We need a ten-place test tube rack for clinical labs that buy racks by the carton and don't want to pay much for them. It's a cheap product, and I expect to sell about 50,000 a year. It has to take round-bottomed tubes from 13 x 100 to 16 x 150 mm, up to 35 g each when full, and none of them should lean more than 3 degrees. A 100 mm tube needs to stick out at least 20 mm so a gloved hand can grab it, and people want to see the liquid level from every side. Keep it within 145 x 75 mm of bench.

Postage is eating us, so it must ship flat: 40 mm thick at most in its bag, and no more than 60 g. The lab puts it together without tools, with no single push over 40 N, and can take it apart again by hand. Once built, people will pick it up full by whatever part is nearest, and it mustn't come apart. It also has to survive a 10 N sideways bump at the top, and not tip over on a surface sloping 10 degrees, even with only one side filled. It'll see anything from a -30 °C freezer to a 70 °C cabinet, and gets wiped down with 6% hydrogen peroxide or 3% chloramine. No autoclaving.

You know our shop: we mould plastic labware. The toolroom builds simple tools that open straight in two halves, no side cores, and there's nobody to assemble anything. Our people trim and bag, that's all.

---

**What the tubes and the postbag decide**

Ten tubes at 35 g weigh 3.4 N, so strength is not the difficulty. The difficult demands are the 40 mm pack, the 60 g and a joint that a lab technician can close by hand and trust afterwards.

A single row of ten at any useful pitch is far longer than 145 mm, so I use two rows of five. A one-piece rack would need no joints, but it can't pack flat: it must hold a 100 mm tube well up its length, so it is about 80 mm tall. It has to come apart into a base that seats the tubes and a top plate that steadies them.

Between these I can put two end panels or four posts. Panels brace the rack better, but a 60 x 60 x 2 mm panel weighs about 7 g and hides the end tubes. Four 5.5 mm posts, 70 mm long, weigh about 6 g together and leave all sides open. I take the posts and accept some sway.

**Holding a tube upright**

The tube's lowest point sits 5 mm above the bench. A top face at 80 mm then leaves 25 mm of a 100 mm tube to grip. A lower top would leave more, but would shorten the lever that limits lean.

The holes are 17.5 mm at their narrowest. A 16 mm tube has 0.75 mm a side and leans about 0.7 degrees. A 13 mm tube has 2.25 mm a side over some 66 mm, or 1.9 degrees. In an 18 mm hole it would lean 2.2 degrees, and 3.1 with the top swayed and the tube's end off centre, which is too much. A 17 mm hole would cut the 1.9 to 1.7 degrees, but it would leave the large tube only 0.5 mm a side, no more than the top can sway, so the tube would rub on the rim.

Under each hole is a bowl of 9 mm radius, 8 mm deep. It is wider than any tube's end, so the tube slides toward the centre. Beneath it a cup keeps the wall at 2 mm and clears the bench by 3 mm. Those three add up to the deck height: 8 + 2 + 3 = 13 mm.

The pitch is 24 mm because of these cups. They are 21.2 mm across where they meet the deck, and after the root fillets about 2 mm of tool steel is left between them. At 22 mm that steel would run out to an edge.

**A base that is mostly air**

A solid block of the base's plan, 13 mm thick, would weigh about 100 g. So the base is a 2 mm deck with a drafted skirt, 1.3 mm thick at the bench and 1.9 mm under the deck. Arches 4.5 mm high leave a foot at each corner.

The base is 66.5 mm wide against the top's 60 mm, which gives it more footing. The worst tilt has five long, full tubes in the downhill row. The centre of mass is then about 10 mm off centre and 70 mm up, with the foot's edge 33 mm out. It tips at atan(23/70), about 18 degrees.

The posts stand at the far corners, 50 x 119 mm apart, clear of the tubes. Their bosses reach past the short sides, so the skirt bulges out round them.

**A joint that forgives the moulding**

A plain press fit of a tenth of a millimetre is no larger than the moulding error on post and bore. Some posts would drop out and others would never go in. Screws need a tool, and glue doesn't come apart.

I split each post end with a slot 1.1 mm wide and 7 mm long, and put a low bead on each prong. The beads measure 5.80 mm across. They pass a 5.41 mm lip and drop into a 5.68 mm groove at the floor of the bore. Each prong gives 0.2 mm on the way and stays bent by 0.06 mm. The catch is held by shape, so if the plastic relaxes, only that small preload goes.

The prong is stubby and its root gives too. I put its stiffness at 40 N/mm, so 0.2 mm takes 8 N. At a 4.8 mm lever that strains the root by a little over 1%. A sum with a rigid root gives about 3%, which PP should also stand.

The grooves' flanks differ: 45 degrees in the base, 25 in the top. The top should therefore let go first and leave the posts in the base. My estimates are 18 N a post at the base and 10.5 N at the top.

Between groove and mouth, a plain seat takes the sideways load with 0.05 mm of play a side, so post ends and bores have to be held to 0.05 mm or the solid rod binds. The post tool is therefore finished last, to match the bores as moulded. The whole bore is 13 mm deep in the base and 9 mm in the top. The play lets the top wander about half a millimetre each way.

For the bump I take the base as held, since a loose rack slides away. The posts are free over 48 mm and each takes 2.5 N. As beams held at both ends they bend 2.5 x 48³ / (12 x 1400 x 44.9), about 0.4 mm, plus whatever the joints give. The end moment is 2.5 x 24 = 60 N·mm. If the two prongs carry all of it separately, at 2.16 mm³ each, they see 14 MPa, roughly half of PP's yield.

**What the tools ask for**

At 50,000 racks, and 200,000 posts, all three pieces are injection moulded. Base and top plate are HDPE. It is tough, it stands the wipes, and it is soft enough to strip a groove 0.14 mm deep off a core pin, so the snap needs no side core. The steel round the grooves must leave first, so that the sockets can swell. Using one material for both plates also makes the post spacings shrink alike; otherwise the posts would splay.

The base parts 1 mm below its deck and drafts both ways from there. Its bore pins shut off through a 2.5 mm drain in each floor. The top plate has an 11 mm skirt, 2.5 mm thick, with blind sockets merged into its corners. Its holes widen upward so the cavity can leave. It is gated on the deck between four holes.

The posts are PP, which is stiffer and makes better springs. They lie in the parting plane, where a round rod has its own draft, and blades from both halves form the slots. The gate is at mid-length, where its stub touches nothing. Both ends are alike, so a post can't go in upside down. The solid 5.5 mm section cools slowly, which costs cycle time.

**Putting it together**

There are six pieces and nothing bought but the bag and label. The user stands the base on the bench, pushes in four posts until they click, starts the top on all four, then presses over one post at a time, on alternate diagonals.

**Check against the brief**

- Bench space: met, 66.5 x 128.8 mm over the bulges.
- Pack thickness: met. The 11 mm top lies on the 21 mm base, 32 mm in all, with the posts in the 8 mm gap between.
- Mass: met, 49 g.
- Lean: missed at the loosest fit. With its end at the centre of the bowl, a 13 mm tube leans 1.9 degrees, or 2.4 with the top swayed to its limit. If friction also holds the end 0.6 mm off centre, it leans atan((2.25 + 0.5 + 0.6)/66.5), or 2.9 degrees. That counts on 0.05 mm of play a side. Post and bore each 0.05 mm off would double the sway and give atan((2.25 + 1 + 0.6)/66.5), 3.3 degrees, which is too much. Before release the base's bosses and bores must be lengthened, or the tolerances tightened to keep the play within 0.06 mm a side, and the lean then tested with real tubes in the loosest racks.
- Grip: met, 25 mm.
- Liquid level: partly missed. It shows over the 56 mm between base and top, and above the top, but the top's skirt hides levels 64 to 75 mm up the tube and the bowl hides the lowest 8 mm. Cutting the skirt back would show more but weaken a top that already sags, so I need your answer before release: will your labs accept lifting a tube to read it there?
- Slope: met, tips at about 18 degrees.
- Pushes under 40 N: to be tested. I estimate 12 N a corner, 21 N with beads and bores at their tightest, and over twice that, past the limit, if the prongs' roots hardly give. Should they prove that stiff, the slots must be made longer. All four corners at once would take about 48 N, over the limit, so the top has to go on a corner at a time.
- Coming apart by hand: to be tested, about 42 N for the whole top.
- Lifting by any part: to be tested. By the top, about 1 N hangs on each joint, against 10.5 N, or 5 N at the loosest fit. By a single post, most of the full rack's 3.9 N hangs off centre on that post's joints. Held level, that is up to 3.9 x 64.5, about 250 N·mm, against 60 at each post end in the bump, so the prongs' stress and the joints' hold have to be worked out for it first.
- Sideways bump: to be tested, for the joints' give and hold. Across the rack it also pulls about 3.5 N on each joint of the struck side.
- Temperature: to be tested. HDPE suits the range, but PP turns brittle in the cold, so the posts need a knock test at -30 °C. At 70 °C it loses about half its stiffness, and the snaps hold less, so their grip must be worked out and tested hot as well.
- Wiping: both plastics suit these agents; to be tested on the strained prongs.
- Tools without side cores: to be tested, for the grooves stripping cleanly off their pins.
- Cost: not costed; the three tools, the material and the cycle times are still to be priced.

I accept three weak spots. Nothing braces the posts, so the rack will always feel slightly loose. Pressed home with one palm in the middle, the top plate may sag some 5 mm, which is why the user should press over the posts. And the bowls have no drains, so after a spill the rack has to be emptied and turned over.

design.py (build123d, millimetres) builds the pieces and their assembly, and ends with product, the parts list, where each made piece names the folder of its shop programs. Its other words: bodies: what moves as one, the first standing still; joints: a tree, each at 0 in the pose drawn; after: joints that move first; holds_by: the pair that keeps a setting, or hand, or load; stops: copies that meet at the end of a range; followers: pushed along until they touch; order: each copy with the way it comes from, and how far; show: about six seconds of the product at work; comes_out: pulls right out; limbs: a latch, tab or flap that bends as part of its piece; carries: the load of its use; yearly: how many are made in a year; spec: the ratings, loads, sizes and flows of such a product.

FILE: design.py
"""Ten-place knock-down test tube rack: an HDPE base and top plate, snapped together on four PP posts."""
from math import radians, tan

from build123d import *


HEIGHT = 80
WALL = 2  # decks
DRAFT, BOSS_DRAFT = 1.5, 0.5
EDGE_R, MOUTH_R = 0.8, 0.5
INSIDE_R = 0.5
MARK_DEPTH = 0.1

ROWS, COLUMNS, PITCH = 2, 5, 24
HOLE_D = 17.5
DIMPLE_R, DIMPLE_DEPTH = 9, 8

# Posts: each end is split into two prongs, whose beads click into a groove at the floor of a plain bore.
# The prongs give 0.2 at the groove's lip (1.1% strain) and 0.06 once seated. Post, beads and bore are held to 0.05;
# with beads and bore each 0.1 off, the prongs still give 0.1 to 0.3.
POST_SPAN_X, POST_SPAN_Y = 50, 119
POST_D = 5.5
SLOT_W, SLOT_L = 1.1, 7
BEAD_H, BEAD_LAND, BEAD_Z = 0.25, 0.3, 1.5
BEAD_LEAD = 25  # degrees
PLAY = 0.05  # a side, all along the bore
END_PLAY = 0.1  # behind the beads, so that they drop in before the post lands
STRIP = 0.05  # the groove's depth over its radius: as much as HDPE strips off a core pin
BASE_CATCH, TOP_CATCH = 45, 25  # the grooves' flanks, in degrees: the top lets go first
LEAD_IN = 0.5
STUB_D, STUB_H = 2.5, 0.15  # what trimming leaves of the gate
SOCKET_D, SOCKET_BLEND_R = 9, 0.8

# Base
BASE_W, BASE_L, BASE_R = 66.5, 124, 4
BASE_SKIRT = 1.6  # mean of the drafted wall
DECK_Z, PARTING_Z = 13, 12
FOOT_H, FOOT_SLOPE = 4.5, 35
ARCH_W, ARCH_L = 38, 96  # between the feet
BOSS_D, BOSS_Z = 9.5, 21
BULGE_D, BULGE_BLEND_R = 9.8, 2
BOSS_BORE_L, DRAIN_D = 13, 2.5
EJECTOR_D, EJECTOR_SPAN_X, EJECTOR_SPAN_Y = 6, 57, 96

# Top plate
TOP_W, TOP_L, TOP_H, TOP_R = 60, 128, 11, 4.5
TOP_SKIRT = 2.5
SOCKET_BORE_L = TOP_H - WALL
DENT_D, DENT_DEPTH = 4, 0.4
GATE_AT = (0, -1.5 * PITCH)
GATE_D, GATE_WELL_D = 3, 6

POST_Z = BOSS_Z - BOSS_BORE_L
FLOOR_Z = POST_Z - WALL
TOP_Z = HEIGHT - TOP_H
POST_L = TOP_Z + SOCKET_BORE_L - POST_Z
PLACES = GridLocations(PITCH, PITCH, ROWS, COLUMNS).locations
CORNERS = GridLocations(POST_SPAN_X, POST_SPAN_Y, 2, 2).locations


def end_r(z):
    """A post's radius at z from its tip: its ends taper with the draft of the bores"""
    return POST_D / 2 - (BOSS_BORE_L - z) * tan(radians(BOSS_DRAFT))


TIP_R = end_r(BEAD_Z) - BEAD_Z * tan(radians(BEAD_LEAD))
GROOVE_Z = BEAD_Z + BEAD_LAND + END_PLAY
LIP_R = end_r(GROOVE_Z) + PLAY
GROOVE_R = LIP_R * (1 + STRIP)
BASE_FLANK, TOP_FLANK = ((GROOVE_R - LIP_R) / tan(radians(catch)) for catch in (BASE_CATCH, TOP_CATCH))


def post_bore(depth, flank):
    """The room for a post's end, floor at z = 0: the groove, its flank, the drafted seat and a lead-in."""
    mouth_r = end_r(depth - LEAD_IN) + PLAY
    with BuildPart() as bore:
        with BuildSketch(Plane.XZ):
            Polygon((0, 0), (GROOVE_R, 0), (GROOVE_R, GROOVE_Z), (LIP_R, GROOVE_Z + flank),
                    (mouth_r, depth - LEAD_IN), (mouth_r + LEAD_IN, depth), (0, depth), align=None)
        revolve(axis=Axis.Z)
        fillet(bore.edges().sort_by(Axis.Z)[0], INSIDE_R)
    return bore.part


def make_base():
    bore = post_bore(BOSS_BORE_L, BASE_FLANK)
    parting, underside = Plane.XY.offset(PARTING_Z), Plane.XY.offset(DECK_Z - WALL)
    centres = [Pos(Z=DECK_Z - DIMPLE_DEPTH + DIMPLE_R) * place for place in PLACES]
    with BuildPart() as base:
        # Deck and skirt, with a blended bulge under each boss, drafted both ways from the parting line
        with BuildSketch(parting) as outline:
            RectangleRounded(BASE_W, BASE_L, BASE_R)
            with Locations(CORNERS):
                Circle(BULGE_D / 2)
            offset(amount=BULGE_BLEND_R)
            offset(amount=-BULGE_BLEND_R)
        extrude(amount=DECK_Z - PARTING_Z, taper=DRAFT)
        extrude(outline.sketch, amount=-PARTING_Z, taper=DRAFT)
        fillet(base.edges().group_by(Axis.Z)[-1], EDGE_R)

        # Hollow underside, which leaves a socket under each boss, blended into the skirt
        with BuildSketch():
            add(outline.sketch_local)
            offset(amount=-BASE_SKIRT)
        extrude(amount=FLOOR_Z, taper=DRAFT, mode=Mode.SUBTRACT)
        with BuildSketch(Plane.XY.offset(FLOOR_Z)):
            add(outline.sketch_local)
            offset(amount=-BASE_SKIRT - FLOOR_Z * tan(radians(DRAFT)))
            with Locations(CORNERS):
                Circle(SOCKET_D / 2, mode=Mode.SUBTRACT)
            offset(amount=-SOCKET_BLEND_R)
            offset(amount=SOCKET_BLEND_R)
        extrude(amount=DECK_Z - WALL - FLOOR_Z, taper=DRAFT, mode=Mode.SUBTRACT)
        fillet(base.edges(Select.LAST).group_by(Axis.Z)[-1], INSIDE_R)

        # Arches that leave a foot at each corner
        for plane, span in ((Plane.XZ, ARCH_W), (Plane.YZ, ARCH_L)):
            with BuildSketch(plane):
                Trapezoid(span + 2 * FOOT_H * tan(radians(FOOT_SLOPE)), FOOT_H, 90 - FOOT_SLOPE,
                          align=(Align.CENTER, Align.MIN))
            extrude(amount=BASE_L, both=True, mode=Mode.SUBTRACT)

        # Cups that keep the wall even under the dimples
        with BuildPart():
            with Locations(centres):
                Sphere(DIMPLE_R + WALL)
            split(bisect_by=underside, keep=Keep.BOTTOM)
        fillet(base.edges(Select.LAST).group_by(Axis.Z)[-1], INSIDE_R)

        # Dimples that centre the tubes' round ends
        with Locations(centres):
            Sphere(DIMPLE_R, mode=Mode.SUBTRACT)
        fillet(base.edges(Select.LAST).group_by(Axis.Z)[-1], MOUTH_R)

        # Bosses, rounded at root and rim
        with BuildSketch(parting):
            with Locations(CORNERS):
                Circle(BOSS_D / 2)
        extrude(amount=BOSS_Z - PARTING_Z, taper=BOSS_DRAFT)
        fillet(base.edges(Select.NEW), INSIDE_R)
        fillet(base.edges().group_by(Axis.Z)[-1], MOUTH_R)

        # Bores for the posts, each drained through its floor
        with Locations([Pos(Z=POST_Z) * corner for corner in CORNERS]):
            add(bore, mode=Mode.SUBTRACT)
            Cone(DRAIN_D / 2 - WALL * tan(radians(DRAFT)), DRAIN_D / 2, WALL,
                 align=(Align.CENTER, Align.CENTER, Align.MAX), mode=Mode.SUBTRACT)

        # Ejector marks
        with BuildSketch(Plane.XY.offset(DECK_Z)):
            with GridLocations(EJECTOR_SPAN_X, EJECTOR_SPAN_Y, 2, 2):
                Circle(EJECTOR_D / 2)
        extrude(amount=-MARK_DEPTH, mode=Mode.SUBTRACT)
    return base.part


def make_top_plate():
    bore = post_bore(SOCKET_BORE_L, TOP_FLANK)
    deck = Plane.XY.offset(TOP_H)
    dent_r = (DENT_D**2 / 4 + DENT_DEPTH**2) / (2 * DENT_DEPTH)
    with BuildPart() as top:
        # Deck and skirt
        with BuildSketch():
            RectangleRounded(TOP_W, TOP_L, TOP_R)
        extrude(amount=TOP_H, taper=DRAFT)
        fillet(top.edges().group_by(Axis.Z)[-1], EDGE_R)

        # Hollow underside, which leaves a socket blended into each corner
        with BuildSketch():
            RectangleRounded(TOP_W - 2 * TOP_SKIRT, TOP_L - 2 * TOP_SKIRT, TOP_R - TOP_SKIRT)
            with Locations(CORNERS):
                Circle(SOCKET_D / 2, mode=Mode.SUBTRACT)
            offset(amount=-SOCKET_BLEND_R)
            offset(amount=SOCKET_BLEND_R)
        extrude(amount=TOP_H - WALL, taper=DRAFT, mode=Mode.SUBTRACT)
        fillet(top.edges(Select.LAST).group_by(Axis.Z)[-1], INSIDE_R)

        # Tube holes with a rounded mouth
        with BuildSketch(deck.offset(-WALL)):
            with Locations(PLACES):
                Circle(HOLE_D / 2)
        extrude(amount=WALL, taper=-DRAFT, mode=Mode.SUBTRACT)
        fillet(top.edges(Select.LAST).group_by(Axis.Z)[-1], MOUTH_R)

        # Blind bores for the posts
        with Locations([Pos(Z=SOCKET_BORE_L) * corner for corner in CORNERS]):
            add(bore, rotation=(180, 0, 0), mode=Mode.SUBTRACT)

        # A dent over each post
        with Locations([Pos(Z=TOP_H - DENT_DEPTH + dent_r) * corner for corner in CORNERS]):
            Sphere(dent_r, mode=Mode.SUBTRACT)

        # Ring round the gate scar
        with BuildSketch(deck):
            with Locations(GATE_AT):
                Circle(GATE_WELL_D / 2)
                Circle(GATE_D / 2, mode=Mode.SUBTRACT)
        extrude(amount=-MARK_DEPTH, mode=Mode.SUBTRACT)
    return top.part


def make_post():
    r, back = end_r(BEAD_Z), BEAD_Z + BEAD_LAND
    with BuildPart() as bead:
        with BuildSketch(Plane.XZ):
            Polygon((0, 0), (TIP_R, 0), (r, BEAD_Z), (r, back), (0, back + r / tan(radians(BASE_CATCH))), align=None)
        revolve(axis=Axis.Z)
    with BuildPart() as post:
        # Half of the rod
        with BuildSketch(Plane.XZ):
            Polygon((0, BEAD_Z), (r, BEAD_Z), (POST_D / 2, BOSS_BORE_L), (POST_D / 2, POST_L / 2), (0, POST_L / 2),
                    align=None)
        revolve(axis=Axis.Z)

        # A bead on each prong, set off the axis so that it fades out toward the slot
        with Locations((-BEAD_H, 0), (BEAD_H, 0)):
            add(bead.part)

        # Round-ended slot between the prongs
        with BuildSketch(Plane.XZ):
            SlotOverall(2 * SLOT_L, SLOT_W, rotation=90)
        extrude(amount=POST_D, both=True, taper=-BOSS_DRAFT, mode=Mode.SUBTRACT)

        # Solid, with both ends alike so that it fits either way up
        mirror(about=Plane.XY.offset(POST_L / 2))

        # Gate stub at mid-length, where it touches nothing
        with BuildSketch(Plane.YZ):
            with Locations((0, POST_L / 2)):
                Circle(STUB_D / 2)
        extrude(amount=POST_D / 2 + STUB_H)
    return post.part


if __name__ == "__main__":
    base, post, top_plate = make_base(), make_post(), make_top_plate()
    assembly = Compound(children=[
        Location((0, 0, 0)) * base,  # Base-1
        *[Location((0, 0, POST_Z)) * corner * post for corner in CORNERS],  # Post
        Location((0, 0, TOP_Z)) * top_plate,  # Top plate-1
    ])

# Handling: travels in mm, forces in N
UP, DOWN = [0, 0, 1], [0, 0, -1]
POSTS = {f"Post-{n}": [corner.position.X, corner.position.Y] for n, corner in enumerate(CORNERS, 1)}
PLATES, SIDES = {"foot": "Base-1", "head": "Top plate-1"}, {"left": -1, "right": 1}
POST_OUT, TOP_OFF, CARRY = 20, 15, 50
TUBE_OUT = HEIGHT - DECK_Z + DIMPLE_DEPTH
TUBE_WEIGHT, RACK_WEIGHT, FULL_LOAD = 0.2, 0.48, 4
THUMB, KNOCK = 40, 10
# One snap, with prongs of 40 N/mm and friction 0.25
FOOT_PUSH, FOOT_CLICK, FOOT_PULL = 9, 8, 18
HEAD_PUSH, HEAD_CLICK, HEAD_PULL = 12, 3, 10.5
MOUTH_RUB, LIP_RUB = 2.5, 4


def snap(post, end):
    """The two prongs of a post's foot or head, each paired with the plate that it catches in."""
    return [[f"{post} {end} {side} prong", PLATES[end]] for side in SIDES]


def prongs(post, end):
    """The same two as limbs, which bend toward the slot."""
    tip, way = (0, 1) if end == "foot" else (POST_L, -1)
    root = tip + way * (SLOT_L - SLOT_W / 2)
    low, high = sorted((tip - way, root))
    x, y = POSTS[post]
    return [{"name": name, "of": post, "box": [[min(0, side * POST_D), -POST_D, low], [max(0, side * POST_D), POST_D, high]],
             "at": [x + side * end_r(SLOT_L), y, POST_Z + root], "axis": [0, side * way, 0], "range": [0, 3]}
            for (name, _), side in zip(snap(post, end), SIDES.values())]


def curve(depth, flank, at_mouth, at_lip, snaps=1):
    """The force from the floor, where a push lands, over the groove's flank, along the seat and through the mouth."""
    lip, mouth = END_PLAY + flank, depth - LEAD_IN - BEAD_Z
    points = ((0, at_mouth), (END_PLAY, 0), (lip, at_lip), (lip + 0.1, LIP_RUB),
              (mouth, MOUTH_RUB), (mouth + 0.1, at_mouth), (mouth + 0.4, 0))
    return [[round(at, 2), snaps * force] for at, force in points]


POST_ACT = {"joint": "post-1", "grip": "Post-1", "at": [*POSTS["Post-1"], POST_Z + POST_L / 2], "hold": "Base-1",
            "by": snap("Post-1", "foot"), "source": "worked"}
# The top is worked midway between its four snaps: pressed on the deck, lifted by the skirt's long sides
DECK_MIDDLE, SKIRT_MIDDLE = [0, 0, HEIGHT], [TOP_W / 2, 0, TOP_Z + TOP_H / 2]
TOP_ACT = {"joint": "top", "grip": "Top plate-1", "hold": "Base-1",
           "by": [pair for post in POSTS for pair in snap(post, "head")], "source": "worked"}
TUBE_ACT = {"mate": "glass test tube 16 x 100", "hold": "Base-1", "by": ["weight of the filled tube"],
            "source": "worked"}

product = {
    "name": "Ten-place polyethylene test tube rack",
    "yearly": 50000,
    "pieces": {
        "Base": {"folder": "base", "material": "HDPE", "finish": "#efeef1 plastic"},
        "Post": {"folder": "post", "material": "PP", "finish": "#dcdbdf plastic"},
        "Top plate": {"folder": "top_plate", "material": "HDPE", "finish": "#efeef1 plastic"},
    },
    # The user pushes the rack together and can pull it apart again, so each snap is a slide held by its prongs
    "bodies": {"base": ["Base-1"], "top": ["Top plate-1"], **{post.lower(): [post] for post in POSTS}},
    "joints": [
        *[{"name": post.lower(), "type": "slide", "on": "base", "moves": post.lower(), "at": [*at, BOSS_Z], "axis": UP,
           "range": [0, POST_OUT], "after": {"top": TOP_OFF, **({"post-1": POST_OUT} if post != "Post-1" else {})},
           "comes_out": True, "holds_by": snap(post, "foot")[0]} for post, at in POSTS.items()],
        {"name": "top", "type": "slide", "on": "post-1", "moves": "top", "at": [*POSTS["Post-1"], TOP_Z], "axis": UP,
         "range": [0, TOP_OFF], "comes_out": True, "holds_by": snap("Post-1", "head")[0]},
    ],
    "limbs": [limb for post in POSTS for end in PLATES for limb in prongs(post, end)],
    "followers": [{"joint": pair[0], "between": pair, "toward": -1}
                  for post in POSTS for end in PLATES for pair in snap(post, end)],
    "stops": [
        *[{"joint": post.lower(), "at": 0, "between": snap(post, "foot")[0]} for post in POSTS],
        {"joint": "top", "at": 0, "between": snap("Post-1", "head")[0]},
    ],
    "order": [
        {"put": ["Base-1"]},
        {"put": list(POSTS), "from": UP, "travel": POST_OUT},
        {"put": ["Top plate-1"], "from": UP, "travel": TOP_OFF},
    ],
    "show": [
        {"move": {"top": TOP_OFF}, "seconds": 1.5},
        {"move": {post.lower(): POST_OUT for post in POSTS}, "seconds": 1.5},
        {"move": {post.lower(): 0 for post in POSTS}, "seconds": 1.5},
        {"move": {"top": 0}, "seconds": 1.5},
    ],
    "carries": [{"on": ["Base-1"], "newtons": FULL_LOAD}],
    "spec": {
        "size": [BASE_W, POST_SPAN_Y + BULGE_D, HEIGHT],
        "grams": 49,
        "loads": [
            {"on": "Top plate-1", "newtons": THUMB, "way": DOWN, "at": [*POSTS["Post-1"], HEIGHT]},
            {"on": "Top plate-1", "newtons": len(POSTS) * HEAD_PUSH, "way": DOWN, "at": DECK_MIDDLE},
            {"on": "Top plate-1", "newtons": KNOCK, "way": [-1, 0, 0], "at": SKIRT_MIDDLE},
        ],
        "mates": [],
        "wetted": ["Base-1", "Top plate-1", *POSTS],  # by spills and wiping only
        "meets": ["water", "hydrogen peroxide", "chloramine"],
        "range_c": [-30, 70],
        "acts": [
            {"act": "push post into base", "from": POST_OUT, "to": 0, **POST_ACT,
             "curve": curve(BOSS_BORE_L, BASE_FLANK, FOOT_PUSH, -FOOT_CLICK)},
            {"act": "press top plate on", "from": TOP_OFF, "to": 0, "at": DECK_MIDDLE, **TOP_ACT,
             "curve": curve(SOCKET_BORE_L, TOP_FLANK, HEAD_PUSH, -HEAD_CLICK, len(POSTS))},
            {"act": "tube into hole", "from": TUBE_OUT, "to": 0, **TUBE_ACT,
             "curve": [[TUBE_OUT, -TUBE_WEIGHT], [0.5, -TUBE_WEIGHT], [0, 0]]},
            {"act": "lift", "mate": "bench", "from": 0, "to": CARRY, "grip": "Base-1",
             "at": [BASE_W / 2, 0, (FOOT_H + DECK_Z) / 2], "by": ["weight of the empty rack"], "source": "worked",
             "curve": [[0, 0], [0.5, RACK_WEIGHT], [CARRY, RACK_WEIGHT]]},
            {"act": "tube from hole", "from": 0, "to": TUBE_OUT, **TUBE_ACT,
             "curve": [[0, 0], [0.5, TUBE_WEIGHT], [TUBE_OUT, TUBE_WEIGHT]]},
            {"act": "pull top plate off", "from": 0, "to": TOP_OFF, "at": SKIRT_MIDDLE, **TOP_ACT,
             "curve": curve(SOCKET_BORE_L, TOP_FLANK, 0, HEAD_PULL, len(POSTS))},
            {"act": "pull post out", "from": 0, "to": POST_OUT, **POST_ACT,
             "curve": curve(BOSS_BORE_L, BASE_FLANK, 0, FOOT_PULL)},
        ],
    },
}
